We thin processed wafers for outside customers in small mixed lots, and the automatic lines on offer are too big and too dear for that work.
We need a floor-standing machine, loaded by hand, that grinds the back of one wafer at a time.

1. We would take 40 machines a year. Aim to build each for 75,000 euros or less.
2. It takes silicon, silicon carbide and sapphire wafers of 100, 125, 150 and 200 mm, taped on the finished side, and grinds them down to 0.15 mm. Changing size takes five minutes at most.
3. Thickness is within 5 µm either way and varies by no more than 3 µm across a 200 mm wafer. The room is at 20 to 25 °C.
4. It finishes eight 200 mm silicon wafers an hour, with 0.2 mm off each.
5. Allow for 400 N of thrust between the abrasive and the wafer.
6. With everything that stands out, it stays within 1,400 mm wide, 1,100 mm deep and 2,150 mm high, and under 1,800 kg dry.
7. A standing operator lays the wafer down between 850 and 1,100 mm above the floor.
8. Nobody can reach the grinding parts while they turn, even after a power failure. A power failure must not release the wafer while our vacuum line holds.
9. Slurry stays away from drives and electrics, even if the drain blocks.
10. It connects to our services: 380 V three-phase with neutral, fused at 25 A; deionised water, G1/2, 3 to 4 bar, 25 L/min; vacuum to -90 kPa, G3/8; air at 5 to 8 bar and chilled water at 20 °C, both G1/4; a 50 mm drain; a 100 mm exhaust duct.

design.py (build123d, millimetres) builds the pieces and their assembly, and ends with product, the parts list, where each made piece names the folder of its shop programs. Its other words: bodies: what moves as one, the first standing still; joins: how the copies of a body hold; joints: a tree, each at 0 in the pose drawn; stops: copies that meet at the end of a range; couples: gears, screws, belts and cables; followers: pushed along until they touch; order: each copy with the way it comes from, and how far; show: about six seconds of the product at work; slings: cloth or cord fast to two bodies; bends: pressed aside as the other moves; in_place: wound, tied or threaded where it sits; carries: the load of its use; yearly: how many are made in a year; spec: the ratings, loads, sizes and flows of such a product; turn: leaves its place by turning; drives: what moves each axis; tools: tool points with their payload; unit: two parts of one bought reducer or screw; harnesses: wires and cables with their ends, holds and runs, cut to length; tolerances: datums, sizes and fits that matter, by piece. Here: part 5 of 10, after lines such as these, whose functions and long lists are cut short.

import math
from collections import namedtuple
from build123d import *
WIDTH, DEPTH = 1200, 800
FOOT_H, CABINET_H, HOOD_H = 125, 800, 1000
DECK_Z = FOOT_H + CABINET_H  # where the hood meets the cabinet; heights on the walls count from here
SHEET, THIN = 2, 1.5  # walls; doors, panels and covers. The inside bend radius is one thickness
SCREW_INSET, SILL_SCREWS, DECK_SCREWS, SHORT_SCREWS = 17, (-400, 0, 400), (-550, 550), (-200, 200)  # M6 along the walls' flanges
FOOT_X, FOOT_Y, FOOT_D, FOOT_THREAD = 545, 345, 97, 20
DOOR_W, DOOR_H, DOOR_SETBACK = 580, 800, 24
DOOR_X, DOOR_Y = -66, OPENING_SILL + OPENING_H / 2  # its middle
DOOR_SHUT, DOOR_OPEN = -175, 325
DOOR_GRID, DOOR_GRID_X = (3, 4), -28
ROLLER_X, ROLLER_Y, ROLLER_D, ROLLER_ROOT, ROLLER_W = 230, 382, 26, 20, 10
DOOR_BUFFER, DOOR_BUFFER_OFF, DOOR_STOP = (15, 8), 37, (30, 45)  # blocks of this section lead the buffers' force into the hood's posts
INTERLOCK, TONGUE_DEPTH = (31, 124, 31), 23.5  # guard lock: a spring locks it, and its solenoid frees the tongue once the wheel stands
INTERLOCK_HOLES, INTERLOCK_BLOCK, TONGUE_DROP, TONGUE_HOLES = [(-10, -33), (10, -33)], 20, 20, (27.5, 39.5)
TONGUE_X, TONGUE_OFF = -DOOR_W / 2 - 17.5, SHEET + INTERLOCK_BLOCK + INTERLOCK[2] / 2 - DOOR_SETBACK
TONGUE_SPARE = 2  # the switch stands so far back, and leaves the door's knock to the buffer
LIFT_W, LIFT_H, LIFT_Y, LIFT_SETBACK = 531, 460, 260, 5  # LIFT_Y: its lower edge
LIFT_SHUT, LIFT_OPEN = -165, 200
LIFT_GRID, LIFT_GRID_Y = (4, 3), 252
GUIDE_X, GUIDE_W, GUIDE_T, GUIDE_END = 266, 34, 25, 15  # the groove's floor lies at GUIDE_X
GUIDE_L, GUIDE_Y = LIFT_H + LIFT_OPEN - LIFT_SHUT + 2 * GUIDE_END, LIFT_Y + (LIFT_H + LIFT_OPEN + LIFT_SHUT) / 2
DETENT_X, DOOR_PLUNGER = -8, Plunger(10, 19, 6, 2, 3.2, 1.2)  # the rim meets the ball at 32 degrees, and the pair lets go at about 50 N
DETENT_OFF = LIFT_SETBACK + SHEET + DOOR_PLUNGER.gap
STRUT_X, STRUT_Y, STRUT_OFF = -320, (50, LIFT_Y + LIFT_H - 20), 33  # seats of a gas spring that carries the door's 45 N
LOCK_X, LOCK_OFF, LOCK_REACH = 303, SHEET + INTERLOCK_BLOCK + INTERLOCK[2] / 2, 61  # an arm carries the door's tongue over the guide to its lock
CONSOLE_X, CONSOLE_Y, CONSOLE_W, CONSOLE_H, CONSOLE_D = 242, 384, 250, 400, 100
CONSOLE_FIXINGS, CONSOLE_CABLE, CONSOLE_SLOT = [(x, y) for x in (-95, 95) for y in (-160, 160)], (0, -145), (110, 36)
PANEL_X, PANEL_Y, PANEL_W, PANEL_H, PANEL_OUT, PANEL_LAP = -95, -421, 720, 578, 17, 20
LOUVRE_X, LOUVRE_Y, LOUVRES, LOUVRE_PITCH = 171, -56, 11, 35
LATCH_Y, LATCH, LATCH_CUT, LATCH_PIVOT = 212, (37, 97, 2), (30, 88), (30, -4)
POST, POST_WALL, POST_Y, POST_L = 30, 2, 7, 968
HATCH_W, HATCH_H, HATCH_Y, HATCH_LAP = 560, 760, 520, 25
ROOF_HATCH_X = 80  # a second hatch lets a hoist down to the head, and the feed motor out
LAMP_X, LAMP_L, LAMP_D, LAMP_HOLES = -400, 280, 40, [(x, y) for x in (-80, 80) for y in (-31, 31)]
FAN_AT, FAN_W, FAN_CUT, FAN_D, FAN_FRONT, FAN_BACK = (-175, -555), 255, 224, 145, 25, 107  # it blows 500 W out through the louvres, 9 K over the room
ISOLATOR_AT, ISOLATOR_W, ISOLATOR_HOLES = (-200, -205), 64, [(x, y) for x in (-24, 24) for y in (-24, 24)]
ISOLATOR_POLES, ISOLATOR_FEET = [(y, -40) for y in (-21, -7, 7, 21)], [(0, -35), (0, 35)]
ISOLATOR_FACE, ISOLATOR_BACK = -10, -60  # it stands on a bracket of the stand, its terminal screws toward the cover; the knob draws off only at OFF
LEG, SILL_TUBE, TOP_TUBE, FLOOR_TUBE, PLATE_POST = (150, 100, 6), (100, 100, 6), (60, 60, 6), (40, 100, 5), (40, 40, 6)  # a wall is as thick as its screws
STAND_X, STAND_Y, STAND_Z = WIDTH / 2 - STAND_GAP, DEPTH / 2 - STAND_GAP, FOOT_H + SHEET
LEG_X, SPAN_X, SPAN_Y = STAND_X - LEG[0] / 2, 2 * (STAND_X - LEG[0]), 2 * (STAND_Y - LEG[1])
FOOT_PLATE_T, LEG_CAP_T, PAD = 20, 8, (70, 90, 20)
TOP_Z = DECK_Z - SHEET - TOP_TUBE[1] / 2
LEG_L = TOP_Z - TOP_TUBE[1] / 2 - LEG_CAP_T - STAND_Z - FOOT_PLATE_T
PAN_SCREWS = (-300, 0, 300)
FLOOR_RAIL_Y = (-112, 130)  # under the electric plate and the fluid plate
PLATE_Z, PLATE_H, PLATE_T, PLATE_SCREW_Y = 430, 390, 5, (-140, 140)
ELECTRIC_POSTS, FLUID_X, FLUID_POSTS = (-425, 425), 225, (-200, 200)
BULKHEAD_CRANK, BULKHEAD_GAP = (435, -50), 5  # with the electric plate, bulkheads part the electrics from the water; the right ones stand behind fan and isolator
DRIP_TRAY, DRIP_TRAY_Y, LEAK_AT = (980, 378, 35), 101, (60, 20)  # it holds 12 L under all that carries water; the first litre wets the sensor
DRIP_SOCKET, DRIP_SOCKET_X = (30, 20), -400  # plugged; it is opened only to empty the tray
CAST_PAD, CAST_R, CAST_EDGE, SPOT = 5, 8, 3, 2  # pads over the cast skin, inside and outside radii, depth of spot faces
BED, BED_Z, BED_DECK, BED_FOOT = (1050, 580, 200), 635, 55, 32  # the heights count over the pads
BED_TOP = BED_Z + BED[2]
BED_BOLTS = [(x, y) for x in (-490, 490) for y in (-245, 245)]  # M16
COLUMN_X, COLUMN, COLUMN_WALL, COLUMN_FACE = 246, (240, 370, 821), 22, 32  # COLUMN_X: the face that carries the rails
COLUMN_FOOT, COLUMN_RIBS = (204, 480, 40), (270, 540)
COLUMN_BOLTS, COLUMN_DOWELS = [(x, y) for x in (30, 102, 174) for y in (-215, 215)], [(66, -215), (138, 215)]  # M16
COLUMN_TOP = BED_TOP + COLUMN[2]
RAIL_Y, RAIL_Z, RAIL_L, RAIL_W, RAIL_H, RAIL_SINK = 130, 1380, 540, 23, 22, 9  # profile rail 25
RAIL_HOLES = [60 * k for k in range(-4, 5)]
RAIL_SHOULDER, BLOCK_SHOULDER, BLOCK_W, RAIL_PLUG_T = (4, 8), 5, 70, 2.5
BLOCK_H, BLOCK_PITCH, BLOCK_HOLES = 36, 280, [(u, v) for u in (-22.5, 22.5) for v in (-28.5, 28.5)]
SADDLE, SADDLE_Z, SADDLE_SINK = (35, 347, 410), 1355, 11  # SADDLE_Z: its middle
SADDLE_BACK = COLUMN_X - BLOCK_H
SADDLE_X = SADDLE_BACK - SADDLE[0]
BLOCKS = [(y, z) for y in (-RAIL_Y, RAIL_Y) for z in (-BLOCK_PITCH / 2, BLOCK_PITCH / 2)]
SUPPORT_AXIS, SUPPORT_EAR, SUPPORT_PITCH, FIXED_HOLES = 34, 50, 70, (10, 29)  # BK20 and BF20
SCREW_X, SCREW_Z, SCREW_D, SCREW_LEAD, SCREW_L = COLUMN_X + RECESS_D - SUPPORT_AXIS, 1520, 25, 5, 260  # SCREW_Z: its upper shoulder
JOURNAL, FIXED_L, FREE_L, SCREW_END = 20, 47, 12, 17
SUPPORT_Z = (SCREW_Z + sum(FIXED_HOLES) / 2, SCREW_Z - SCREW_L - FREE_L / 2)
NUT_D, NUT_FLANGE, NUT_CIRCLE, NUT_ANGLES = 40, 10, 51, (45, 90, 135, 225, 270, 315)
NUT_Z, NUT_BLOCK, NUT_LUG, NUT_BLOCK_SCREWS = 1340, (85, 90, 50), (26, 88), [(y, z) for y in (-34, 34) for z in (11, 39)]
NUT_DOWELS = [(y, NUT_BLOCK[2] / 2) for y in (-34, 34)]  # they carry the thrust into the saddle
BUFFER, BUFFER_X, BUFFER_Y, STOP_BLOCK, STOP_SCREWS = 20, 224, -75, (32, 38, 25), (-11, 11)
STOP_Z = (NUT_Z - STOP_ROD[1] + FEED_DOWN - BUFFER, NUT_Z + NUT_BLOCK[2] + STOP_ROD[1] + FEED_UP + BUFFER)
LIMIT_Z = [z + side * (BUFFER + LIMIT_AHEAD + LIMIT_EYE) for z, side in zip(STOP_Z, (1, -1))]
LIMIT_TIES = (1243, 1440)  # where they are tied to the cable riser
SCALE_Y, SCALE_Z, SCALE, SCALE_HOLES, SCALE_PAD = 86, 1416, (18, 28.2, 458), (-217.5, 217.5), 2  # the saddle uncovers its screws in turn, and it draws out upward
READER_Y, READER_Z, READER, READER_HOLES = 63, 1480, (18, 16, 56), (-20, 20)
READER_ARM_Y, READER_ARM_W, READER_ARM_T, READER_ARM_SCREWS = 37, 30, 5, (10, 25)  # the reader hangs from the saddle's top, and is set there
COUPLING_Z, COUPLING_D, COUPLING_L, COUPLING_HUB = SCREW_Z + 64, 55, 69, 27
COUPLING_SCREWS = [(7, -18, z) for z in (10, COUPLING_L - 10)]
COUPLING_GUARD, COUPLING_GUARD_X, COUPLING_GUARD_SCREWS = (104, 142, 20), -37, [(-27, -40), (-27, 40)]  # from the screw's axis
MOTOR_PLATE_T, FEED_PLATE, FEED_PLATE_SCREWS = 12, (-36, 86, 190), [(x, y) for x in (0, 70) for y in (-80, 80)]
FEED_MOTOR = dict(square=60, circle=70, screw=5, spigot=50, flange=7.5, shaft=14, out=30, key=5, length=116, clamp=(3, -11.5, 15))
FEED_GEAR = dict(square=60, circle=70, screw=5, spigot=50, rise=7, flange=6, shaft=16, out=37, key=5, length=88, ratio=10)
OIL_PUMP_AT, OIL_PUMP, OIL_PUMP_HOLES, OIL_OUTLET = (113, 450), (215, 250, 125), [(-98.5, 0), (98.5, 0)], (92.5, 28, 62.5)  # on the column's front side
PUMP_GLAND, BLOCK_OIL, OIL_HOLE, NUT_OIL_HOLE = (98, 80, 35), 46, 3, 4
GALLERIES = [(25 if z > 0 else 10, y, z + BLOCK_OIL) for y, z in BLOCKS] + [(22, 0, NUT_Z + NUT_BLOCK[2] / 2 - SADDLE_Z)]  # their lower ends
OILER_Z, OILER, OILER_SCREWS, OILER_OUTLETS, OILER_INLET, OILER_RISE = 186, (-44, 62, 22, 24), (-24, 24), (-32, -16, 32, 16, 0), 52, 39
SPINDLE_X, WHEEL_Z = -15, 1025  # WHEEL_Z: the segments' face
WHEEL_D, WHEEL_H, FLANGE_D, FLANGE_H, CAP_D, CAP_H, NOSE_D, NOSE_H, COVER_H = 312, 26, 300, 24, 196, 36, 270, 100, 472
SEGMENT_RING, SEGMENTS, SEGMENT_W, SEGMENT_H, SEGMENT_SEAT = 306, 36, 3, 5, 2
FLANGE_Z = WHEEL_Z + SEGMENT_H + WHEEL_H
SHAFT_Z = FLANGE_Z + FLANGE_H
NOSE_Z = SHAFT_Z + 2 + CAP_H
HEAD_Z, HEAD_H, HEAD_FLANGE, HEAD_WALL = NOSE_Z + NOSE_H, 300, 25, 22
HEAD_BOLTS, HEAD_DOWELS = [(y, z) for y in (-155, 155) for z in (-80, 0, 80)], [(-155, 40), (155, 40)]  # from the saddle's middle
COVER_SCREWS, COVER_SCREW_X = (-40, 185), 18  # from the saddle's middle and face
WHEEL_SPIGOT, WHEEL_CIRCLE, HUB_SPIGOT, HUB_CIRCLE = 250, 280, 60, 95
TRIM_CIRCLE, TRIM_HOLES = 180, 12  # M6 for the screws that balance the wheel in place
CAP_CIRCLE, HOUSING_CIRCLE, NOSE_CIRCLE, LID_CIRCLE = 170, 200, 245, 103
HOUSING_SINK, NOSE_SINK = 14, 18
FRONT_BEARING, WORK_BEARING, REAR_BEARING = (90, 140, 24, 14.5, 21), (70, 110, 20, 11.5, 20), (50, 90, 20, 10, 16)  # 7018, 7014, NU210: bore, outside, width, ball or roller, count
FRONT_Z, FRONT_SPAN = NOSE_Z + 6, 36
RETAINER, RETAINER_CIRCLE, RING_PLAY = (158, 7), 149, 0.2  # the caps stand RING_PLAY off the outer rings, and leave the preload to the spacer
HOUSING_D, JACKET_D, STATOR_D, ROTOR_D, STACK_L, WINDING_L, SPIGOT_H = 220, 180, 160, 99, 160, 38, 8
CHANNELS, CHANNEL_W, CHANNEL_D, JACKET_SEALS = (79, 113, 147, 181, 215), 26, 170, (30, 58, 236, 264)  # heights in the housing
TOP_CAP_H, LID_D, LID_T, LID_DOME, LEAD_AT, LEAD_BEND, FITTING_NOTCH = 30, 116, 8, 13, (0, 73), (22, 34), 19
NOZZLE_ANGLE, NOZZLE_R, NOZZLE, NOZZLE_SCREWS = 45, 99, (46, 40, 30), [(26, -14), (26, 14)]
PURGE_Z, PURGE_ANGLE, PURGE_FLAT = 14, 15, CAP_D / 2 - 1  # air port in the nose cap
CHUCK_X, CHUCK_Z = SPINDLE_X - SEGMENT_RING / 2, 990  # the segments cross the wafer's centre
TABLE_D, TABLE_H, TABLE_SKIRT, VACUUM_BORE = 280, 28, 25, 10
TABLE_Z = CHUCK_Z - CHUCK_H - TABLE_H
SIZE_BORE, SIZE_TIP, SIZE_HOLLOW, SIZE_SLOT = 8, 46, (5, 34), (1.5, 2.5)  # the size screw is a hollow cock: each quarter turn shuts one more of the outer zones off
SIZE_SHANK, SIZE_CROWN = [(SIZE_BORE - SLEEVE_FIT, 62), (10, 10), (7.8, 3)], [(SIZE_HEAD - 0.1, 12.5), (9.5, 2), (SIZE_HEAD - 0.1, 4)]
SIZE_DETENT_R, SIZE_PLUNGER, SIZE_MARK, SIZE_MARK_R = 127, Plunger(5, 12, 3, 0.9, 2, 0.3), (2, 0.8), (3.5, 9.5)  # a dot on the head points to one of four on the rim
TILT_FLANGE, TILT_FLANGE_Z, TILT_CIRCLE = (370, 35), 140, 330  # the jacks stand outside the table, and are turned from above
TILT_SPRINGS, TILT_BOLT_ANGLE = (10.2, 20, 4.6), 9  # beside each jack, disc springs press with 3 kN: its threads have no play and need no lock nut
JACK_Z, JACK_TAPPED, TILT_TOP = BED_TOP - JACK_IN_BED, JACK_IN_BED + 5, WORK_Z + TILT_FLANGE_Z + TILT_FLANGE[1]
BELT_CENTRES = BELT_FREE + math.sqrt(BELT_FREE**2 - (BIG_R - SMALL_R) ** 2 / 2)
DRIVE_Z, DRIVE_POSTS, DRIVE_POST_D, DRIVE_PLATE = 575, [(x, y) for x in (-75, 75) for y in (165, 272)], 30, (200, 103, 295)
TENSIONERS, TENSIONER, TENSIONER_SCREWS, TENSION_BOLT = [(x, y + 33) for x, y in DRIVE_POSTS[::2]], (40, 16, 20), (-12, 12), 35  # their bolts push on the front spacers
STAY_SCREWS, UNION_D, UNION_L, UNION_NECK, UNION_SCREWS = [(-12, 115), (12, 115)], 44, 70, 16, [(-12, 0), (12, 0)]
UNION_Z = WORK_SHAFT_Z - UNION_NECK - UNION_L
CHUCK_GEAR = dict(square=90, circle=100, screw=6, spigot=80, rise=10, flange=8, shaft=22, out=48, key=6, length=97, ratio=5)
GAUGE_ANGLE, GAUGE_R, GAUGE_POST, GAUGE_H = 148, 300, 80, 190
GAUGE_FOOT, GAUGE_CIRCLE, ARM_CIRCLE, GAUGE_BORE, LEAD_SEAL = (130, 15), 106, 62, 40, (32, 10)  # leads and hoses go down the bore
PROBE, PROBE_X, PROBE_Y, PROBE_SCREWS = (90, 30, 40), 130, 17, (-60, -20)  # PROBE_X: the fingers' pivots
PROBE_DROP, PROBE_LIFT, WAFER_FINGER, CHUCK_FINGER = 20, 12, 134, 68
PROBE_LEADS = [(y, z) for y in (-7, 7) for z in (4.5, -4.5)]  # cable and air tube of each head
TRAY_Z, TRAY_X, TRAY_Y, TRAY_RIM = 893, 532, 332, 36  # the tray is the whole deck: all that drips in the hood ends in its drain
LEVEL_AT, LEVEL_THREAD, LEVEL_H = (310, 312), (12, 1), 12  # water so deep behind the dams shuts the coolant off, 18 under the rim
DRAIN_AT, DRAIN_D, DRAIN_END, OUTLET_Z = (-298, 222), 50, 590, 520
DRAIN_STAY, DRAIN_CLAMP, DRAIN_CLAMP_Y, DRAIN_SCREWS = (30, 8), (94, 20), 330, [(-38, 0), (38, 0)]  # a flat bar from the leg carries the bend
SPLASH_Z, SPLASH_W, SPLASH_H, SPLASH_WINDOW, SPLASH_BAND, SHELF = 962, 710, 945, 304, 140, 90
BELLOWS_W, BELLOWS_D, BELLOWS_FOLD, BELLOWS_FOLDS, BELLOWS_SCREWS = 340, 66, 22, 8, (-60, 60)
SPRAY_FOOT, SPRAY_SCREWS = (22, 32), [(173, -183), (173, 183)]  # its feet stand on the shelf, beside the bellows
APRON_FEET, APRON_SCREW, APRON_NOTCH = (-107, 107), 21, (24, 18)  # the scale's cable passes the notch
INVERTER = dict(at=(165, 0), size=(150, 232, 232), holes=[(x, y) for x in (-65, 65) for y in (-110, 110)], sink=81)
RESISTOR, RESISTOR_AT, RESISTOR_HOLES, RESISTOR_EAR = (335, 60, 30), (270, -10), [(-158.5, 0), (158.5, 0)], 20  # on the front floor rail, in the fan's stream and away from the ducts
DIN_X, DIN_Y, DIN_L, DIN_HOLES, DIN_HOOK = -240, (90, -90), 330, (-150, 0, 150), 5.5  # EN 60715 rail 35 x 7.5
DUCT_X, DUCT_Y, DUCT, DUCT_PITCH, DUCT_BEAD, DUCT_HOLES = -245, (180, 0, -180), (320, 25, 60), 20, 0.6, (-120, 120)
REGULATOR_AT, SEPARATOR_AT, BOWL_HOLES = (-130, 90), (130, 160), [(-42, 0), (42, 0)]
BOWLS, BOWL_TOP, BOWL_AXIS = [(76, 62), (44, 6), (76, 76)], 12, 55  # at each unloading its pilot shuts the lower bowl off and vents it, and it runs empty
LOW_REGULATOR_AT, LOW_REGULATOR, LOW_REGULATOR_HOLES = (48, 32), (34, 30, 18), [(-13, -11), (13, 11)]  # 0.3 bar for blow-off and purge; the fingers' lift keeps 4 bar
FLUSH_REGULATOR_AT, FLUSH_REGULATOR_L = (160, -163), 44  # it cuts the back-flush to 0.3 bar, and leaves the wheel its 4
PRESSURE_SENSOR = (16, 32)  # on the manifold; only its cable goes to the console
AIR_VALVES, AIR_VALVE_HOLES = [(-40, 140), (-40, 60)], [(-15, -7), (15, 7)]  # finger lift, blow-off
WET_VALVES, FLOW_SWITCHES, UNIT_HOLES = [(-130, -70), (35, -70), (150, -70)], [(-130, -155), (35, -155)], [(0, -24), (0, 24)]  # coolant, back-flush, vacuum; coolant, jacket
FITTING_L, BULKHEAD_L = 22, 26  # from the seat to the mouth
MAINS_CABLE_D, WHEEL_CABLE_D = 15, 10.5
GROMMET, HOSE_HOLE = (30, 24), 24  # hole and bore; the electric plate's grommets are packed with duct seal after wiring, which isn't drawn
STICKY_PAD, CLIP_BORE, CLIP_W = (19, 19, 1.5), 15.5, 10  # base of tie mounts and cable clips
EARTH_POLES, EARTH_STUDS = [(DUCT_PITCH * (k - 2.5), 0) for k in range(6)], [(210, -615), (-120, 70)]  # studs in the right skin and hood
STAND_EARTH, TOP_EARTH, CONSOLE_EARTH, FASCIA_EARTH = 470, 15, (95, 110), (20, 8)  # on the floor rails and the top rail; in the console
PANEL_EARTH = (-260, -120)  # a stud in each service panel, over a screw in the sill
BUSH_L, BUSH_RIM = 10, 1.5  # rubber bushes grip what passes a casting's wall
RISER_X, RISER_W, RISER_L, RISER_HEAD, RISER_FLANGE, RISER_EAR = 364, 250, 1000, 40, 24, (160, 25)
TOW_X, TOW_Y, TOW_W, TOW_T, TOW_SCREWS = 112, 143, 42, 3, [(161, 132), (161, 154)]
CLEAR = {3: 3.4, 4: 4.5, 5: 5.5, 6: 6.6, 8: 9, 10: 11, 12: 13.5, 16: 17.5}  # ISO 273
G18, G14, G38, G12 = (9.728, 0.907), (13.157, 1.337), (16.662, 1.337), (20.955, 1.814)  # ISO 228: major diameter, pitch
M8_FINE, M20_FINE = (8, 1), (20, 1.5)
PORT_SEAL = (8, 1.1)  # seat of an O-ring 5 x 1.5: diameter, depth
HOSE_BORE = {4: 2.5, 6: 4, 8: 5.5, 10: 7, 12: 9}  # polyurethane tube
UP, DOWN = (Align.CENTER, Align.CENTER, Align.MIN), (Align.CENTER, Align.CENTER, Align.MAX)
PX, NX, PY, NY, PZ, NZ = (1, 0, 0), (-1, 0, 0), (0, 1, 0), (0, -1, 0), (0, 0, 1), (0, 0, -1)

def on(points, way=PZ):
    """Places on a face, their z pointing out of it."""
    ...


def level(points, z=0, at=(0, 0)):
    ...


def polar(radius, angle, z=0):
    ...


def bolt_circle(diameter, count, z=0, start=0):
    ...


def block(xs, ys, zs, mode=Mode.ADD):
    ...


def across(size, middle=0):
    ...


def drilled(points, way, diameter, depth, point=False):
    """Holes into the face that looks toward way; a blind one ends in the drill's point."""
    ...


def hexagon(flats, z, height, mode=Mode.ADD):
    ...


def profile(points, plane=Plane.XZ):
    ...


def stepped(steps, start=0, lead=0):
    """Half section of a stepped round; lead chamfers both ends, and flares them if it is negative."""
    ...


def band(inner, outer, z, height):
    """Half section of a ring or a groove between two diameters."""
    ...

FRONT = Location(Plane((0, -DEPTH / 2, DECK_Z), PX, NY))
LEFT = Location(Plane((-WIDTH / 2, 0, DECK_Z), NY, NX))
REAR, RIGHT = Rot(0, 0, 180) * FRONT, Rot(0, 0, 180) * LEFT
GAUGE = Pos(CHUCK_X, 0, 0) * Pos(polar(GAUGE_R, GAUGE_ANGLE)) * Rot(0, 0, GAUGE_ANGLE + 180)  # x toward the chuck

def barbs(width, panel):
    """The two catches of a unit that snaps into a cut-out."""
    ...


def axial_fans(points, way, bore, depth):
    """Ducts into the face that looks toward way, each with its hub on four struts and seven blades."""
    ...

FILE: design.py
def make_duct():
    length, wide, high = DUCT
    with BuildPart() as duct:
        Box(*DUCT, align=UP)
        block(across(length), across(wide + 2 * DUCT_BEAD), (high - 2, high))
        block(across(length), across(wide - 2 * THIN), (THIN, high), Mode.SUBTRACT)
        with Locations((0, 0, 12)), GridLocations(DUCT_PITCH, 1, length // DUCT_PITCH - 1, 1):
            Box(12.5, 2 * wide, high, align=UP, mode=Mode.SUBTRACT)
        drilled([(x, 0, 0) for x in DUCT_HOLES], NZ, CLEAR[4], THIN)
    return duct.part


def make_duct_lid():
    length, wide, high = DUCT
    bead = wide / 2 + DUCT_BEAD
    half = [(bead, 0), (bead, -2), (wide / 2, -2), (bead, -4), (bead + 1, -4), (bead + 1, THIN)]
    with BuildPart() as lid:
        extrude(profile([(side * y, high + z) for side in (1, -1) for y, z in half[::side]], Plane.YZ), length / 2, both=True)
    return lid.part


def make_filter_fan():
    with BuildPart() as fan:
        Box(FAN_W, FAN_W, FAN_FRONT, align=UP)
        chamfer(fan.edges().group_by(Axis.Z)[-1], 10)
        Box(FAN_CUT - 0.1, FAN_CUT - 0.1, 18, align=DOWN)
        barbs(FAN_CUT, SHEET)
        Box(FAN_D + 8, FAN_D + 8, FAN_BACK, align=DOWN)
        with Locations((0, 0, FAN_FRONT)), GridLocations(1, 17, 1, 12):
            Box(FAN_CUT - 20, 10, 16, align=DOWN, mode=Mode.SUBTRACT)
        drilled([(0, 0, -FAN_BACK)], NZ, FAN_D, FAN_BACK + 10)
        axial_fans([(0, 0, -FAN_BACK)], NZ, FAN_D, 50)
    return fan.part


def make_isolator_body():
    shoulder = ISOLATOR_FACE - 14
    with BuildPart() as body:
        block(across(58), across(60), (ISOLATOR_BACK, shoulder))
        block(across(30), across(44), (shoulder, ISOLATOR_FACE))
        block(across(20), across(80), (ISOLATOR_BACK, ISOLATOR_BACK + 3))
        with Locations(*[(x, y, z) for x in across(58) for y, z in ISOLATOR_POLES]):
            Box(9, 11.6, 10.2, mode=Mode.SUBTRACT)  # terminals
        drilled([(x, y, shoulder) for x in across(44) for y, _ in ISOLATOR_POLES], PZ, 7, 6)  # their screws
        drilled(level(ISOLATOR_FEET, ISOLATOR_BACK), NZ, CLEAR[4], 3)
        drilled([(0, 0, ISOLATOR_FACE)], PZ, 8, 6.5)
    return body.part


def make_isolator_plate():
    with BuildPart() as plate:
        Box(ISOLATOR_W, ISOLATOR_W, 6, align=UP)
        fillet(plate.edges().filter_by(Axis.Z), 4)
        drilled(level(ISOLATOR_HOLES), NZ, CLEAR[4], 6)
        revolve(stepped([(10, 4.5), (39, 1.5)]), Axis.Z, mode=Mode.SUBTRACT)
    return plate.part


def make_isolator_knob():
    with BuildPart() as knob:
        revolve(stepped([(7.8, 10.7 - ISOLATOR_FACE), (38, 4.6)], ISOLATOR_FACE - 6), Axis.Z)
        with BuildSketch(Plane.XY.offset(9)):
            SlotOverall(44, 10.3, rotation=90)
        extrude(amount=23, taper=3)
    return knob.part


def make_gland(thread, cable):
    with BuildPart() as gland:
        revolve(stepped([(thread, 9), (thread + 2, 24)], -9, lead=1), Axis.Z)
        hexagon(thread + 4, 0, 5)
        hexagon(thread + 4, 10, 9)
        Cylinder(cable / 2, 60, mode=Mode.SUBTRACT)
    return gland.part


def make_angled_gland():
    thread, (rise, reach) = M20_FINE[0], LEAD_BEND
    with BuildPart() as gland:
        revolve(stepped([(thread, 9), (thread + 2, rise + 13)], -9, lead=1), Axis.Z)
        hexagon(thread + 4, 0, 5)
        with Locations(*on([(0, 0, rise)], PX)):
            Cylinder(thread / 2, reach, align=UP)
        with BuildSketch(Plane((reach - 13, 0, rise), z_dir=PX)):
            RegularPolygon(thread / 2 + 2, 6, major_radius=False)
        extrude(amount=10)
        drilled([(0, 0, -9)], NZ, 15, rise + 17)
        drilled([(reach, 0, rise)], PX, WHEEL_CABLE_D, reach)
    return gland.part


def make_lamp():
    with BuildPart() as lamp:
        with Locations((0, 0, 32)):
            Cylinder(LAMP_D / 2, LAMP_L, rotation=(0, 90, 0))
        for x in {x for x, _ in LAMP_HOLES}:
            block(across(16, x), across(76), (0, 3))
            block(across(16, x), across(24), (0, 20))
        drilled(level(LAMP_HOLES), NZ, CLEAR[5], 3)
    return lamp.part


def make_grommet(width, height, radius, panel):
    lip = GROMMET[0] - GROMMET[1]
    with BuildPart() as grommet:  # the panel lies under z = 0; the smaller lip is pushed through it
        for grow, z, thick, mode in ((lip, 0, 2, Mode.ADD), (0, -panel, panel, Mode.ADD), (lip / 2, -panel - 2, 2, Mode.ADD), (-lip, -panel - 2, panel + 4, Mode.SUBTRACT)):
            with BuildSketch(Plane.XY.offset(z)):
                RectangleRounded(width + grow, height + grow, radius + grow / 2) if radius else Circle((width + grow) / 2)
            extrude(amount=thick, mode=mode)
        rims = grommet.edges().group_by(Axis.Z)
        fillet(rims[0] + rims[-1], 0.8)
    return grommet.part


def make_lead_seal():
    with BuildPart() as seal:
        Cylinder(LEAD_SEAL[0] / 2, LEAD_SEAL[1], align=DOWN)
        drilled(level(PROBE_LEADS), PZ, 4, LEAD_SEAL[1])
    return seal.part


def make_bush(hole, bore):
    with BuildPart() as bush:
        revolve(stepped([(hole, BUSH_L), (hole + 4, BUSH_RIM)], -BUSH_L, lead=0.5), Axis.Z)
        drilled([(0, 0, BUSH_RIM)], PZ, bore, BUSH_L + BUSH_RIM)
    return bush.part


def make_tie_mount():
    with BuildPart() as mount:  # the cables run along x
        Box(*STICKY_PAD, align=UP)
        Box(9, 7, 4.5, align=UP)
        block(across(5), across(7), (STICKY_PAD[2], 3.3), Mode.SUBTRACT)
    return mount.part


def make_cable_clip():
    with BuildPart() as clip:  # the cables run along x, and go in at its side
        Box(*STICKY_PAD, align=UP)
        with BuildSketch(Plane.YZ):
            with Locations((0, STICKY_PAD[2] + CLIP_BORE / 2)):
                Circle(CLIP_BORE / 2 + 1.2)
                Circle(CLIP_BORE / 2, mode=Mode.SUBTRACT)
                Rectangle(CLIP_BORE, 6, align=(Align.MIN, Align.CENTER), mode=Mode.SUBTRACT)
        extrude(amount=CLIP_W / 2, both=True)
    return clip.part


# ======== Bought: air, water and vacuum

def tube_seats(mouths, way, tube, depth):
    """A hose goes in between the collet and a support sleeve, whose bore goes on to depth."""
    with BuildSketch(*[Plane(mouth, z_dir=way) for mouth in mouths]) as seats:
        Circle(tube / 2)
        Circle(HOSE_BORE[tube] / 2, mode=Mode.SUBTRACT)
    extrude(seats.sketch, -15, mode=Mode.SUBTRACT)
    drilled(mouths, way, tube / 2, depth)


def make_fitting(thread, tube):
    with BuildPart() as fitting:
        revolve(stepped([(thread[0], 7), (tube + 5, FITTING_L - 3), (tube + 2, 1.5), (tube + 5, 1.5)], -7), Axis.Z)
        hexagon(tube + 6, 0, 7)
        tube_seats([(0, 0, FITTING_L)], PZ, tube, FITTING_L + 7)
    return fitting.part


def elbow_mouth(tube, tier=0):
    return Location(Plane((tube + 16, 0, 12 + tube / 2 + tier * (tube + 6)), PZ, PX))


def make_elbow(thread, tube, tiers=1):
    mouths = [elbow_mouth(tube, tier).position for tier in range(tiers)]
    with BuildPart() as elbow:
        revolve(stepped([(thread[0], 7), (tube + 6, mouths[-1].Z + tube / 2 + 4)], -7, lead=0.5), Axis.Z)
        hexagon(max(round(thread[0] + 4), tube + 8), 0, 6)
        with Locations(*on(mouths, PX)):
            Cylinder(tube / 2 + 2.5, tube + 16, align=DOWN)
        drilled([(0, 0, -7)], NZ, 0.7 * tube, mouths[-1].Z + 7 + tube / 2)
        tube_seats(mouths, PX, tube, tube + 16)
    return elbow.part


def make_bulkhead(thread, barrel, tube):
    with BuildPart() as union:
        revolve(stepped([(tube + 5, BULKHEAD_L - 16), (barrel, 16)], -BULKHEAD_L), Axis.Z)
        hexagon(barrel + 4, 0, 12)
        drilled([(0, 0, 12)], PZ, thread[0], 12)
        tube_seats([(0, 0, -BULKHEAD_L)], NZ, tube, BULKHEAD_L)
    return union.part


def make_drain_bend():
    drop, reach = DRAIN_END - OUTLET_Z, DEPTH / 2 - DRAIN_AT[1] + 40
    with BuildPart() as bend:
        with BuildLine(Plane.YZ):
            FilletPolyline((0, 0), (0, -drop), (reach, -drop), radius=50)
        with BuildSketch():
            Circle(DRAIN_D / 2)
            Circle(DRAIN_D / 2 - SHEET, mode=Mode.SUBTRACT)
        sweep()
        revolve(band(DRAIN_D - 2, DRAIN_D + 8, -4, 4), Axis.Z)
        revolve(band(DRAIN_D - 0.2, DRAIN_D + 8, 0, 35), Axis.Z)  # the socket grips the pipe
    return bend.part


def make_pipe_saddle():
    (length, wide), radius = DRAIN_CLAMP, DRAIN_D / 2
    with BuildPart() as saddle:  # its feet lie under z = 0
        with BuildSketch(Plane.XZ):
            Rectangle(length, 2 * SHEET)
            SlotCenterToCenter(2 * radius, 2 * (radius + SHEET), rotation=90)
            SlotCenterToCenter(2 * radius, 2 * radius, rotation=90, mode=Mode.SUBTRACT)
            Rectangle(length, length, align=(Align.CENTER, Align.MAX), mode=Mode.INTERSECT)
        extrude(amount=wide / 2, both=True)
        drilled(level(DRAIN_SCREWS), PZ, CLEAR[6], SHEET)
    return saddle.part


def make_silencer():
    with BuildPart() as silencer:
        Cylinder(G18[0] / 2, 6, align=DOWN)
        Cone(5.5, 4, 18, align=UP)
        hexagon(12, 0, 4)
        drilled([(0, 0, -6)], NZ, 5, 22)
    return silencer.part


def make_blanking_plug():
    with BuildPart() as plug:
        revolve(stepped([(M20_FINE[0], 6), (24, 4)], -6, lead=0.5), Axis.Z)
        hexagon(8, -2, 6, Mode.SUBTRACT)
    return plug.part


def make_level_switch():
    with BuildPart() as switch:
        revolve(stepped([(LEVEL_THREAD[0], 12), (10, LEVEL_H - 5)], -12), Axis.Z)
        hexagon(17, 0, 5)
        with Locations((0, 0, LEVEL_H - 5)):
            Cone(5, 0.5, 5, align=UP)
    return switch.part


def make_leak_sensor():
    with BuildPart() as sensor:
        revolve(stepped([(30, 12), (8, 4)], lead=1), Axis.Z)
    return sensor.part


def make_pressure_sensor():
    with BuildPart() as sensor:
        revolve(stepped([(G18[0], 7), PRESSURE_SENSOR], -7, lead=0.5), Axis.Z)
        hexagon(17, 0, 8)
        drilled([(0, 0, -7)], NZ, 4, 10)
    return sensor.part


def line_body(length, size, off, thread, holes):
    """A ported body along x on a foot plate."""
    Box(*(max(24, 2 * size + 14) for size in holes[1]), 3, align=UP)
    block(across(24), across(size - 6), (0, off))
    block(across(length), across(size), across(size, off))
    drilled(level(holes), NZ, CLEAR[5], 3)
    for side in (-1, 1):
        drilled([(side * length / 2, 0, off)], (side, 0, 0), thread[0], 11)
    drilled([(length / 2, 0, off)], PX, thread[0] - 6, length)


def make_regulator():
    with BuildPart() as unit:
        line_body(40, 40, 42, G14, BOWL_HOLES)
        for way, y, diameter, length in ((NY, -20, 36, 68), (PY, 20, 30, 48)):  # bowl, knob
            with Locations(*on([(0, y, 42)], way)):
                Cylinder(diameter / 2, length, align=UP)
        block(across(30), across(30), (62, 84))  # pressure switch
    return unit.part


def make_low_regulator():
    length, _, high = LOW_REGULATOR
    with BuildPart() as unit:
        Box(*LOW_REGULATOR, align=UP)
        revolve(stepped([(24, 26), (20, 16)], high, lead=1), Axis.Z)  # bonnet and knob
        for side in (-1, 1):
            drilled([(side * length / 2, 0, high / 2)], (side, 0, 0), G18[0], 8)
        drilled([(length / 2, 0, high / 2)], PX, 4, length)
        drilled(level(LOW_REGULATOR_HOLES), NZ, 3.3, high)
    return unit.part


def make_separator():
    with BuildPart() as unit:
        line_body(70, 40, BOWL_AXIS, G14, BOWL_HOLES)
        y = -BOWL_TOP
        for diameter, length in BOWLS:
            with Locations(*on([(0, y, BOWL_AXIS)], NY)):
                Cylinder(diameter / 2, length, align=UP)
            y -= length
        drilled([(0, y, BOWL_AXIS)], NY, G14[0], 11)
        block((-62, 0), across(30, -BOWL_TOP - BOWLS[0][1]), across(30, BOWL_AXIS))  # pilot valve
    return unit.part


def make_flush_regulator():
    with BuildPart() as regulator:
        line_body(FLUSH_REGULATOR_L, 30, 20, G38, UNIT_HOLES)
        revolve(stepped([(36, 10), (30, 26), (26, 18)], 35, lead=1), Axis.Z)  # diaphragm, bonnet and knob
    return regulator.part


def make_wet_valve():
    with BuildPart() as valve:
        line_body(56, 30, 20, G38, UNIT_HOLES)
        revolve(stepped([(14, 5), (30, 36), (12, 5)], 35), Axis.Z)
        block((0, 36), across(24), (45, 71))  # plug
    return valve.part


def make_flow_switch():
    with BuildPart() as switch:
        line_body(70, 30, 20, G38, UNIT_HOLES)
        block(across(40), across(28), (35, 58))
    return switch.part


def make_air_valve(coil):
    with BuildPart() as valve:
        block((-27, 34), across(27), (0, 18))
        block((34, 68), across(coil[0]), (0, coil[1]))
        block((38, 62), (0, 38.5), (0, 18))  # plug
        drilled([(0, 13.5, 9)], PY, G18[0], 8)
        drilled([(x, -13.5, 9) for x in (-8, 8)], NY, G18[0], 8)
        drilled(level(AIR_VALVE_HOLES), NZ, 3.3, 18)
    return valve.part


def make_oil_pump():
    wide, high, deep = OIL_PUMP
    with BuildPart() as pump:  # y = 0 passes through its two screws
        block(across(wide - 44), (-142, -12), (6, deep - 4))  # tank
        fillet(pump.edges().filter_by(Axis.Y), 12)
        block(across(wide - 36), (-12, -2), (0, deep))
        block(across(wide), across(24), (0, 6))
        block((-38, 80), (-2, high - 142), (8, deep - 8))  # motor and timer
        with Locations(*on([(-62, -2, deep / 2)], PY)):
            Cylinder(17, 22, align=UP)  # filler
        with Locations(*on([OIL_OUTLET, PUMP_GLAND], PX)):
            Cylinder(7, 20, align=DOWN)
        drilled([OIL_OUTLET], PX, 6, 12)
        drilled(level(OIL_PUMP_HOLES), NZ, 7, 6)
    return pump.part


def make_oil_distributor():
    left, right, high, deep = OILER
    with BuildPart() as distributor:  # y = 0 passes through its two screws
        block((left, right), (-5, high - 5), (0, -deep))
        for ports, tube in ((OILER_OUTLETS, 4), ([OILER_INLET], 6)):
            mouths = [(x, OILER_RISE, -deep / 2) for x in ports]
            with Locations(*on(mouths, PY)):
                Cylinder(tube / 2 + 3.5, OILER_RISE, align=DOWN)
            drilled(mouths, PY, tube, 12)
            drilled(mouths, PY, 2.5, OILER_RISE - 10)
        drilled([(right - 4, 10, -deep / 2)], PX, 5, right - left - 8)
        drilled([(x, 0, 0) for x in OILER_SCREWS], PZ, CLEAR[5], deep)
    return distributor.part


# ======== Places

def at(frame, points, way=PZ):
    return [frame * place for place in on(points, way)]


def both(place):
    """A place and its twin across the machine's upright axis."""
    return [place, Rot(0, 0, 180) * place]


FLIP = Rot(180, 0, 0)
CORNERS = [(u, v) for u in (-1, 1) for v in (-1, 1)]
FEET = [Pos(u * FOOT_X, v * FOOT_Y, 0) for u, v in CORNERS]
SPINDLE, WORK, SCREW, WAYS = Pos(SPINDLE_X, 0, 0), Pos(CHUCK_X, 0, 0), Pos(SCREW_X, 0, 0), Pos(COLUMN_X, 0, 0)
CARRIER = Pos(SADDLE_X, 0, SADDLE_Z)
FIXED_END, FREE_END = (Location(Plane((SCREW_X, 0, z), NY, NZ)) for z in (SCREW_Z, SUPPORT_Z[1]))
STOPS = [WAYS * Pos(0, BUFFER_Y, STOP_Z[0]), WAYS * Pos(0, BUFFER_Y, STOP_Z[1]) * FLIP]
FEED_OUT = SCREW * Pos(0, 0, COLUMN_TOP + MOTOR_PLATE_T) * FLIP * Rot(0, 0, -90)  # the gearboxes' output and input flanges
FEED_IN = FEED_OUT * Pos(0, 0, -FEED_GEAR["length"])
CHUCK_OUT = WORK * Pos(0, BELT_CENTRES, DRIVE_Z) * Rot(0, 0, 90)
CHUCK_IN = CHUCK_OUT * Pos(0, 0, -CHUCK_GEAR["length"])
JET = SPINDLE * Rot(0, 0, NOZZLE_ANGLE) * Pos(NOZZLE_R, 0, NOSE_Z)
SPINDLE_TOP = SPINDLE * Pos(0, 0, HEAD_Z + HEAD_H + TOP_CAP_H)
NOSE_CAP = SPINDLE * Pos(0, 0, NOSE_Z - CAP_H) * Rot(0, 0, PURGE_ANGLE)
PURGE = NOSE_CAP * Location(Plane((PURGE_FLAT, 0, PURGE_Z), NY, PX))
PUMP = Location(Plane((COLUMN_X + OIL_PUMP_AT[0], -COLUMN[1] / 2 - CAST_PAD, BED_TOP + OIL_PUMP_AT[1]), PX, NY))
DISTRIBUTOR = CARRIER * Location(Plane((0, 0, OILER_Z), PY, PX))
TENSION_BLOCKS = at(WORK, level(TENSIONERS, DRIVE_Z + MOTOR_PLATE_T))
RISER, TOW_ARM = (Location(Plane(point, PY, PX)) for point in ((RISER_X, 0, COLUMN_TOP), (TOW_X, 0, HEAD_Z + HEAD_H)))
COOLANT_INLET = JET * Location(Plane((NOZZLE[0], 0, -NOZZLE[2] / 2), PZ, PX))
JOINT_PORT = WORK * Location(Plane((UNION_D / 2 - 3, 0, UNION_Z + 21), PY, PX))
POST_SEAL = GAUGE * Location(Plane((GAUGE_POST / 2 - 4, 0, BED_TOP + GAUGE_H - PROBE_DROP), PY, PX))
SIZE_SCREW = Location(Plane((CHUCK_X, -SIZE_TIP, TABLE_Z + TABLE_H / 2), PX, NY))
SIZE_DETENT = WORK * Pos(0, -SIZE_DETENT_R, TABLE_Z + (TABLE_H - SIZE_CROWN[0][0]) / 2 - SIZE_PLUNGER.gap)
PROBES = [GAUGE * Pos(PROBE_X, y, BED_TOP + GAUGE_H - PROBE_DROP) for y in (-PROBE_Y, PROBE_Y)]
SPLASH = Location(Plane((COLUMN_X, 0, SPLASH_Z), NY, NX))
APRON = Location(Plane((SADDLE_BACK + THIN, 0, SADDLE_Z + SADDLE[2] / 2), PY, PX))
DRAIN_HOLD = Pos(DRAIN_AT[0], DRAIN_CLAMP_Y, OUTLET_Z + DRAIN_D / 2)
LEVEL_SWITCH, LEAK_SENSOR = Pos(*LEVEL_AT, TRAY_Z + SHEET), Pos(*LEAK_AT, STAND_Z + THIN)
BRAKE_RESISTOR = Location(Plane((0, FLOOR_RAIL_Y[0] - FLOOR_TUBE[0] / 2, STAND_Z + FLOOR_TUBE[1] / 2), PX, NY)) * Pos(RESISTOR_AT)
ELECTRIC = Location(Plane((0, FLOOR_RAIL_Y[0] - PLATE_POST[1] / 2 - PLATE_T, PLATE_Z), PX, NY))
ROOF_SEAT = Pos(0, FLOOR_RAIL_Y[0] - PLATE_POST[1] / 2, PLATE_Z + PLATE_H / 2 + THIN)
DRIP_OUTLET = Pos(DRIP_SOCKET_X, DRIP_TRAY_Y, STAND_Z - DRIP_SOCKET[1])
FLUID = Location(Plane((FLUID_X, FLOOR_RAIL_Y[1] + PLATE_POST[1] / 2 + PLATE_T, PLATE_Z), NX, PY))
POWER_RAIL, CONTROL_RAIL = (ELECTRIC * Pos(DIN_X, y, 7.5 - DIN_HOOK) for y in DIN_Y)
PANELS = [side * Pos(PANEL_X, PANEL_Y, PANEL_OUT) for side in (FRONT, REAR)]
LATCHES = [panel * Pos(x, LATCH_Y, 0) for panel in PANELS for x in (-LOUVRE_X, LOUVRE_X)]
PIVOTS = [latch * Pos(0, *LATCH_PIVOT) for latch in LATCHES]
DOOR = FRONT * Pos(DOOR_X, DOOR_Y, -DOOR_SETBACK)
DOOR_PANE = DOOR * Pos(DOOR_GRID_X, 0, -THIN)
ROLLERS = [DOOR * Pos(x, y, 0) for y in (ROLLER_Y, -ROLLER_Y) for x in (-ROLLER_X, ROLLER_X)]
DOOR_STOPS = [FRONT * Pos(DOOR_X + travel, DOOR_Y, 0) * Rot(0, 0, turn) * Pos(-DOOR_W / 2 - DOOR_BUFFER[1], 0, 0) for travel, turn in ((DOOR_SHUT, 0), (DOOR_OPEN, 180))]
TONGUE = DOOR * Pos(TONGUE_X, DOOR_H / 2 + 1.5 - TONGUE_DROP, INTERLOCK[2] / 2 - TONGUE_OFF) * FLIP
DOOR_SWITCH = Pos(DOOR_SHUT - TONGUE_SPARE, 0, 0) * TONGUE
LIFT = LEFT * Pos(0, LIFT_Y, -LIFT_SETBACK)
LIFT_PANE = LIFT * Pos(0, LIFT_GRID_Y, -SHEET)
GUIDES = [LEFT * Pos(0, GUIDE_Y, -SHEET) * Rot(0, 0, turn) * Pos(GUIDE_X, 0, 0) for turn in (0, 180)]
DETENTS = [guide * Pos(DETENT_X, 0, SHEET - DETENT_OFF) for guide in GUIDES]
LOCK_ARM = LEFT * Pos(LOCK_X, STRUT_Y[1], 1.5 - LOCK_OFF) * Rot(0, 0, 180)
LIFT_TONGUE_Y = STRUT_Y[1] - sum(TONGUE_HOLES) / 2
LIFT_TONGUE = LEFT * Location(Plane((LOCK_X, LIFT_TONGUE_Y, -LOCK_OFF), PY, PX)) * Pos(0, TONGUE_DROP, -INTERLOCK[2] / 2)
LOCKS = [DOOR_SWITCH, LEFT * Pos(LOCK_X, LIFT_TONGUE_Y + LIFT_SHUT + INTERLOCK[0] / 2 - TONGUE_SPARE, -SHEET - INTERLOCK_BLOCK) * Rot(0, 180, 0)]
STRUT_FOOT, STRUT_HEAD = (LEFT * Pos(STRUT_X, y, -STRUT_OFF) for y in STRUT_Y)
CONSOLE = FRONT * Pos(CONSOLE_X, CONSOLE_Y, 0)
FASCIA = CONSOLE * Pos(0, 0, CONSOLE_D)
FASCIA_STUD = FASCIA * Pos(*FASCIA_EARTH, -SHEET) * FLIP
PANEL_STUDS = [panel * Pos(*PANEL_EARTH, -THIN) * FLIP for panel in PANELS]
EARTH_SEATS = [*at(RIGHT, level(EARTH_STUDS, -SHEET), NZ), CONSOLE * Pos(*CONSOLE_EARTH, THIN), *(stud * Pos(0, 0, 1) for stud in (FASCIA_STUD, *PANEL_STUDS))]
LAMP = Pos(LAMP_X, 0, DECK_Z + HOOD_H - SHEET) * Rot(180, 0, 90)
HATCHES = [RIGHT * Pos(0, HATCH_Y, 0), Pos(ROOF_HATCH_X, 0, DECK_Z + HOOD_H) * Rot(0, 0, 90)]
MAINS_FACE = RIGHT * Pos(0, 0, SHEET)
ISOLATOR, FAN = MAINS_FACE * Pos(ISOLATOR_AT), MAINS_FACE * Pos(FAN_AT)
HOOD_X, HOOD_Y = WIDTH / 2 - SHEET - POST / 2, DEPTH / 2 - SHEET - POST / 2
HOOD_RAIL_Z = DECK_Z + POST_Y + POST_L - POST / 2


def back_to_back(axis, z, span):
    return [axis * Pos(0, 0, z) * FLIP, axis * Pos(0, 0, z + span)]


def flange_screws(y, way, long_row):
    rows = ((FRONT, long_row), (REAR, long_row), (LEFT, SHORT_SCREWS), (RIGHT, SHORT_SCREWS))
    return [place for side, row in rows for place in at(side, [(x, y, -SCREW_INSET) for x in row], way)]


def port(place, x, off, toward=PZ):
    """The seat of an elbow, x from the middle of a unit on the fluid plate."""
    return FLUID * Pos(place) * Location(Plane((x, 0, off), toward, (x, 0, 0)))


def mounts(points, along, way, frame=Pos()):
    return [frame * Location(Plane(point, along, way)) for point in points]


def behind(plate, points, along=PX):
    return mounts(level(points, -PLATE_T), along, NZ, plate)


FRONT_WALL, CONSOLE_WAY = SHEET - DEPTH / 2, DECK_Z + CONSOLE_Y + CONSOLE_CABLE[1]
TIE_MOUNTS = {  # each row with the copy that it sticks to
    "doors": ("Hood front-1", mounts([(x, FRONT_WALL, 1800) for x in (380, 130, -130, -380)], PX, PY)),
    "side door": ("Hood left-1", mounts([(SHEET - WIDTH / 2, -345, z) for z in (1670, 1480, 1290)], PZ, PX)),
    "lamp": ("Roof-1", mounts([(x, -300, DECK_Z + HOOD_H - SHEET) for x in (240, -30, -300)], PX, NZ)),
    "oil pump": ("Column-1", mounts([(COLUMN_X + COLUMN[0], -130, 1270)], PY, PX)),
    "oil": ("Column-1", mounts([(COLUMN_X + COLUMN[0], -130, 1490)], PY, PX)),
    "scale": ("Saddle-1", mounts([(SADDLE_BACK - 15, READER_Y, SADDLE_Z + SADDLE[2] / 2)], PX, PZ)),
    "chuck": ("Electric plate-1", behind(ELECTRIC, [(-110, 70), (-220, 70)])),
    "feed": ("Electric plate-1", behind(ELECTRIC, [(150, 120)])),
    "standstill": ("Electric plate-1", mounts([(40, -183, 0)], PX, PZ, ELECTRIC)),
    "level": ("Bed-1", mounts([(LEVEL_AT[0], BED[1] / 2, 690)], PZ, PY)),
    "mains": ("Electric plate-1", mounts([(x, DUCT_Y[0], 0) for x in (400, 230, -10)], PX, PZ, ELECTRIC)),
    "gauge": ("Electric plate-1", behind(ELECTRIC, [(-330, -20), (-330, 100)], PY)),
    "lift": ("Electric plate-1", behind(ELECTRIC, [(60, 165), (-200, 165)])),
    "panel": ("Electric plate-1", behind(ELECTRIC, [(20, -50), (200, -50)])),
    "sensors": ("Electric plate-1", behind(ELECTRIC, [(60, -100), (200, -100)])),
    "loads": ("Electric plate-1", behind(ELECTRIC, [(150, 48)])),
    "chiller": ("Fluid plate-1", behind(FLUID, [(60, 60)])),
    "limits": ("Cable riser-1", mounts([(RISER_X + SHEET + RISER_FLANGE / 2, -RISER_W / 2, z) for z in LIMIT_TIES], PX, NY)),
    "isolator": ("Bearer-2", mounts([(475, -158, BED_Z - PAD[2])], PX, PZ)),
    "bus": ("Inverter-1", mounts([(-INVERTER["size"][0] / 2, -90, 212)], PY, NX, ELECTRIC * Pos(INVERTER["at"]))),
    "console": ("Console box-1", mounts([(-92, -105, THIN)], PY, PZ, CONSOLE)),
}
ELBOWS = {  # push-in elbows: the thread's name, the thread, tube, outlets
    "Water elbow": ("G3/8", G38, 12, 1), "Twin water elbow": ("G3/8", G38, 12, 2), "Valve elbow": ("G3/8", G38, 10, 1), "Jacket elbow": ("G3/8", G38, 8, 1),
    "Vacuum elbow": ("G1/4", G14, 10, 1), "Air inlet elbow": ("G1/4", G14, 8, 1), "Twin supply elbow": ("G1/4", G14, 6, 2), "Check elbow": ("G1/4 with check valve", G14, 6, 1),
    "Air elbow": ("G1/8", G18, 6, 1), "Twin air elbow": ("G1/8", G18, 4, 2), "Twin purge elbow": ("G1/8", G18, 6, 2), "Drain elbow": ("G1/4", G14, 8, 1),
}

PLACES = {
    # Stand
    "Foot plate": [Pos(u * LEG_X, v * FOOT_Y, STAND_Z) * Rot(0, 0, 90 - 90 * u) for u, v in CORNERS],
    "Leg": [Pos(u * LEG_X, v * FOOT_Y, STAND_Z + FOOT_PLATE_T) for u, v in CORNERS],
    "Leg cap": [Pos(u * LEG_X, v * FOOT_Y, STAND_Z + FOOT_PLATE_T + LEG_L) for u, v in CORNERS],
    "Long sill": both(Pos(0, -FOOT_Y, STAND_Z + SILL_TUBE[1] / 2)),
    "Short sill": both(Pos(-FOOT_X, 0, STAND_Z + SILL_TUBE[1] / 2) * Rot(0, 0, -90)),
    "Long top rail": both(Pos(0, TOP_TUBE[0] / 2 - STAND_Y, TOP_Z)),
    "Short top rail": both(Pos(TOP_TUBE[0] / 2 - STAND_X, 0, TOP_Z) * Rot(0, 0, -90)),
    "Bearer": both(Pos(-LEG_X, 0, BED_Z - PAD[2] - LEG[1] / 2)),
    "Bed pad": [Pos(x, y, BED_Z) for x, y in BED_BOLTS],
    "Upper bulkhead": [Location(Plane((0, y + side * SHEET / 2, BED_Z - PAD[2]), (side, 0, 0), (0, -side, 0))) for side, y in ((-1, FLOOR_RAIL_Y[0]), (1, BULKHEAD_CRANK[1]))],
    "Plate post": [Pos(x, FLOOR_RAIL_Y[0], STAND_Z + FLOOR_TUBE[1]) for x in ELECTRIC_POSTS] + [Pos(FLUID_X + x, FLOOR_RAIL_Y[1], STAND_Z + FLOOR_TUBE[1]) * Rot(0, 0, 180) for x in FLUID_POSTS],
    "Drip plug": [DRIP_OUTLET * FLIP],
    "Pan screw": on([(x, y, FOOT_H) for x in PAN_SCREWS for y in (-FOOT_Y, FOOT_Y)], NZ),
    "Levelling foot": FEET,
    "Foot nut": [foot * Pos(0, 0, STAND_Z) * FLIP for foot in FEET],
    # Bed, column and feed
    "Bed bolt": on(level(BED_BOLTS, BED_Z + BED_FOOT)),
    "Column bolt": at(WAYS, level(COLUMN_BOLTS, BED_TOP + COLUMN_FOOT[2])),
    "Column dowel": at(WAYS, level(COLUMN_DOWELS, BED_TOP - 20)),
    "Guide rail": [Location(Plane((COLUMN_X, y, RAIL_Z), PZ, NX)) for y in (-RAIL_Y, RAIL_Y)],
    "Guide block": [Location(Plane((COLUMN_X, y, SADDLE_Z + z), PZ, NX)) for y, z in BLOCKS],

    "Rail screw": at(WAYS, [(RAIL_SINK - RAIL_H, y, RAIL_Z + z) for y in (-RAIL_Y, RAIL_Y) for z in RAIL_HOLES], NX),
    "Rail plug": at(WAYS, [(RAIL_PLUG_T - RAIL_H, y, RAIL_Z + z) for y in (-RAIL_Y, RAIL_Y) for z in RAIL_HOLES], NX),
    "Ball nut screw": at(SCREW, [polar(NUT_CIRCLE / 2, angle, NUT_Z - NUT_FLANGE) for angle in NUT_ANGLES], NZ),
    "Support screw": at(SCREW, [(SUPPORT_AXIS - SUPPORT_EAR, y, SCREW_Z + z) for y in across(SUPPORT_PITCH) for z in (*FIXED_HOLES, -SCREW_L - FREE_L / 2)], NX),
    "Coupling screw": at(SCREW * Pos(0, 0, COUPLING_Z), COUPLING_SCREWS, PX),
    "Feed plate screw": at(SCREW, level(FEED_PLATE_SCREWS, COLUMN_TOP + MOTOR_PLATE_T)),
    "Coupling guard nut": at(SCREW, level(COUPLING_GUARD_SCREWS, COLUMN_TOP - THIN), NZ),
    "Coupling guard screw": at(SCREW, level(COUPLING_GUARD_SCREWS, COLUMN_TOP + MOTOR_PLATE_T)),
    "Feed gearbox screw": at(FEED_OUT, bolt_circle(FEED_GEAR["circle"], 4, -FEED_GEAR["flange"], 45), NZ),
    "Feed motor screw": at(FEED_IN, bolt_circle(FEED_MOTOR["circle"], 4, -FEED_MOTOR["flange"], 45), NZ),
    "Stop rod": [Pos(BUFFER_X, BUFFER_Y, NUT_Z), Pos(BUFFER_X, BUFFER_Y, NUT_Z + NUT_BLOCK[2]) * FLIP],
    "Stop block": STOPS,
    "Stop block screw": [place for stop in STOPS for place in at(stop, [(7 - STOP_BLOCK[0], y, -STOP_BLOCK[2] / 2) for y in STOP_SCREWS], NX)],
    "Feed buffer": [stop * Pos(BUFFER_X - COLUMN_X, 0, 0) for stop in STOPS],
    "Limit sensor": [WAYS * Pos(0, BUFFER_Y, z) for z in LIMIT_Z],
    "Limit sensor screw": at(WAYS, [(-4, BUFFER_Y, z) for z in LIMIT_Z], NX),
    "Scale screw": at(WAYS, [(-SCALE_PAD - SCALE[0], SCALE_Y, SCALE_Z + z) for z in SCALE_HOLES], NX),
    "Reader screw": at(WAYS, [(-SCALE_PAD - READER[0] - READER_ARM_T, READER_Y, READER_Z + z) for z in READER_HOLES], NX),
    "Reader arm screw": at(CARRIER, [(x, READER_ARM_Y, SADDLE[2] / 2 + READER_ARM_T) for x in READER_ARM_SCREWS]),
    "Saddle screw": at(CARRIER, [(SADDLE_SINK, y + v, z + u) for y, z in BLOCKS for u, v in BLOCK_HOLES] + [(SADDLE_SINK, y, NUT_Z - SADDLE_Z + z) for y, z in NUT_BLOCK_SCREWS], NX),
    "Nut dowel": at(CARRIER, [(SADDLE[0] + 12, y, NUT_Z - SADDLE_Z + z) for y, z in NUT_DOWELS], NX),
    "Bellows screw": at(CARRIER, [(-SHEET, y, 10 - SADDLE[2] / 2) for y in BELLOWS_SCREWS], NX),
    "Shelf screw": on([(SADDLE_X - 10, y, SPLASH_Z + 2 * SHEET) for y in BELLOWS_SCREWS]),
    "Shelf nut": on([(SADDLE_X - 10, y, SPLASH_Z) for y in BELLOWS_SCREWS], NZ),
    "Spray shield screw": on(level(SPRAY_SCREWS, SPLASH_Z + 2 * SHEET)),
    "Spray shield nut": on(level(SPRAY_SCREWS, SPLASH_Z), NZ),
    "Apron screw": at(APRON, [(x, THIN, -APRON_SCREW) for x in APRON_FEET], PY),
    "Oil pump screw": at(PUMP, level(OIL_PUMP_HOLES, 6)),
    "Distributor screw": at(CARRIER, [(-OILER[3], y, OILER_Z) for y in OILER_SCREWS], NX),
    "Oil fitting": at(CARRIER, [(x, y, SADDLE[2] / 2) for x, y, _ in GALLERIES]),
    "Oil O-ring": at(CARRIER, [(SADDLE[0] - PORT_SEAL[1] / 2, y, z) for _, y, z in GALLERIES], PX),
    # Head and wheel spindle
    "Head bolt": at(CARRIER, [(-HEAD_FLANGE, y, z) for y, z in HEAD_BOLTS], NX),
    "Head dowel": at(CARRIER, [(20, y, z) for y, z in HEAD_DOWELS], NX),
    "Front cover screw": at(CARRIER, [(COVER_SCREW_X, -SADDLE[1] / 2 - THIN, z) for z in COVER_SCREWS], NY),
    "Rear cover screw": at(CARRIER, [(COVER_SCREW_X, SADDLE[1] / 2 + THIN, z) for z in COVER_SCREWS], PY),
    "Nose screw": at(SPINDLE, bolt_circle(NOSE_CIRCLE, 8, NOSE_Z + NOSE_SINK, 22.5), NZ),
    "Nose cap screw": at(SPINDLE, bolt_circle(CAP_CIRCLE, 6, NOSE_Z - CAP_H + 7, 30), NZ),
    "Front bearing outer ring": back_to_back(SPINDLE, FRONT_Z + FRONT_BEARING[2], FRONT_SPAN),
    "Front bearing inner ring": back_to_back(SPINDLE, FRONT_Z + FRONT_BEARING[2], FRONT_SPAN),
    "Retainer screw": at(SPINDLE, bolt_circle(RETAINER_CIRCLE, 4, HEAD_Z + SPIGOT_H + RETAINER[1], 45)),
    "Jacket O-ring": at(SPINDLE, [(0, 0, HEAD_Z + z) for z in JACKET_SEALS]),
    "Housing screw": at(SPINDLE, bolt_circle(HOUSING_CIRCLE, 6, NOSE_Z + HOUSING_SINK, 15), NZ),
    "Water plug": at(SPINDLE, [(HOUSING_D / 2 - 0.2, 0, HEAD_Z + CHANNELS[0])], PX) + at(SPINDLE, [(0.2 - HOUSING_D / 2, 0, HEAD_Z + CHANNELS[-1])], NX),
    "Water fitting": at(SPINDLE, bolt_circle(HOUSING_CIRCLE, 2, HEAD_Z + HEAD_H)),
    "Top cap screw": at(SPINDLE_TOP, bolt_circle(HOUSING_CIRCLE, 6, -9, 30)),
    "Bearing lid screw": at(SPINDLE_TOP, bolt_circle(LID_CIRCLE, 4, LID_T, 45)),
    "Nozzle screw": at(JET, level(NOZZLE_SCREWS, 6 - NOZZLE[2]), NZ),
    "Flange screw": at(SPINDLE, bolt_circle(HUB_CIRCLE, 6, FLANGE_Z + 7), NZ),
    "Diamond segment": [SPINDLE * Pos(0, 0, WHEEL_Z) * Rot(0, 0, 360 * k / SEGMENTS) for k in range(SEGMENTS)],
    "Wheel screw": at(SPINDLE, bolt_circle(WHEEL_CIRCLE, 6, SHAFT_Z - 7)),
    "Trim screw": at(SPINDLE, bolt_circle(TRIM_CIRCLE, 3, FLANGE_Z - 2), NZ),
    # Work table
    "Jack screw": at(WORK, bolt_circle(TILT_CIRCLE, 3, JACK_Z)),
    "Tilt springs": at(WORK, bolt_circle(TILT_CIRCLE, 3, TILT_TOP, TILT_BOLT_ANGLE)),
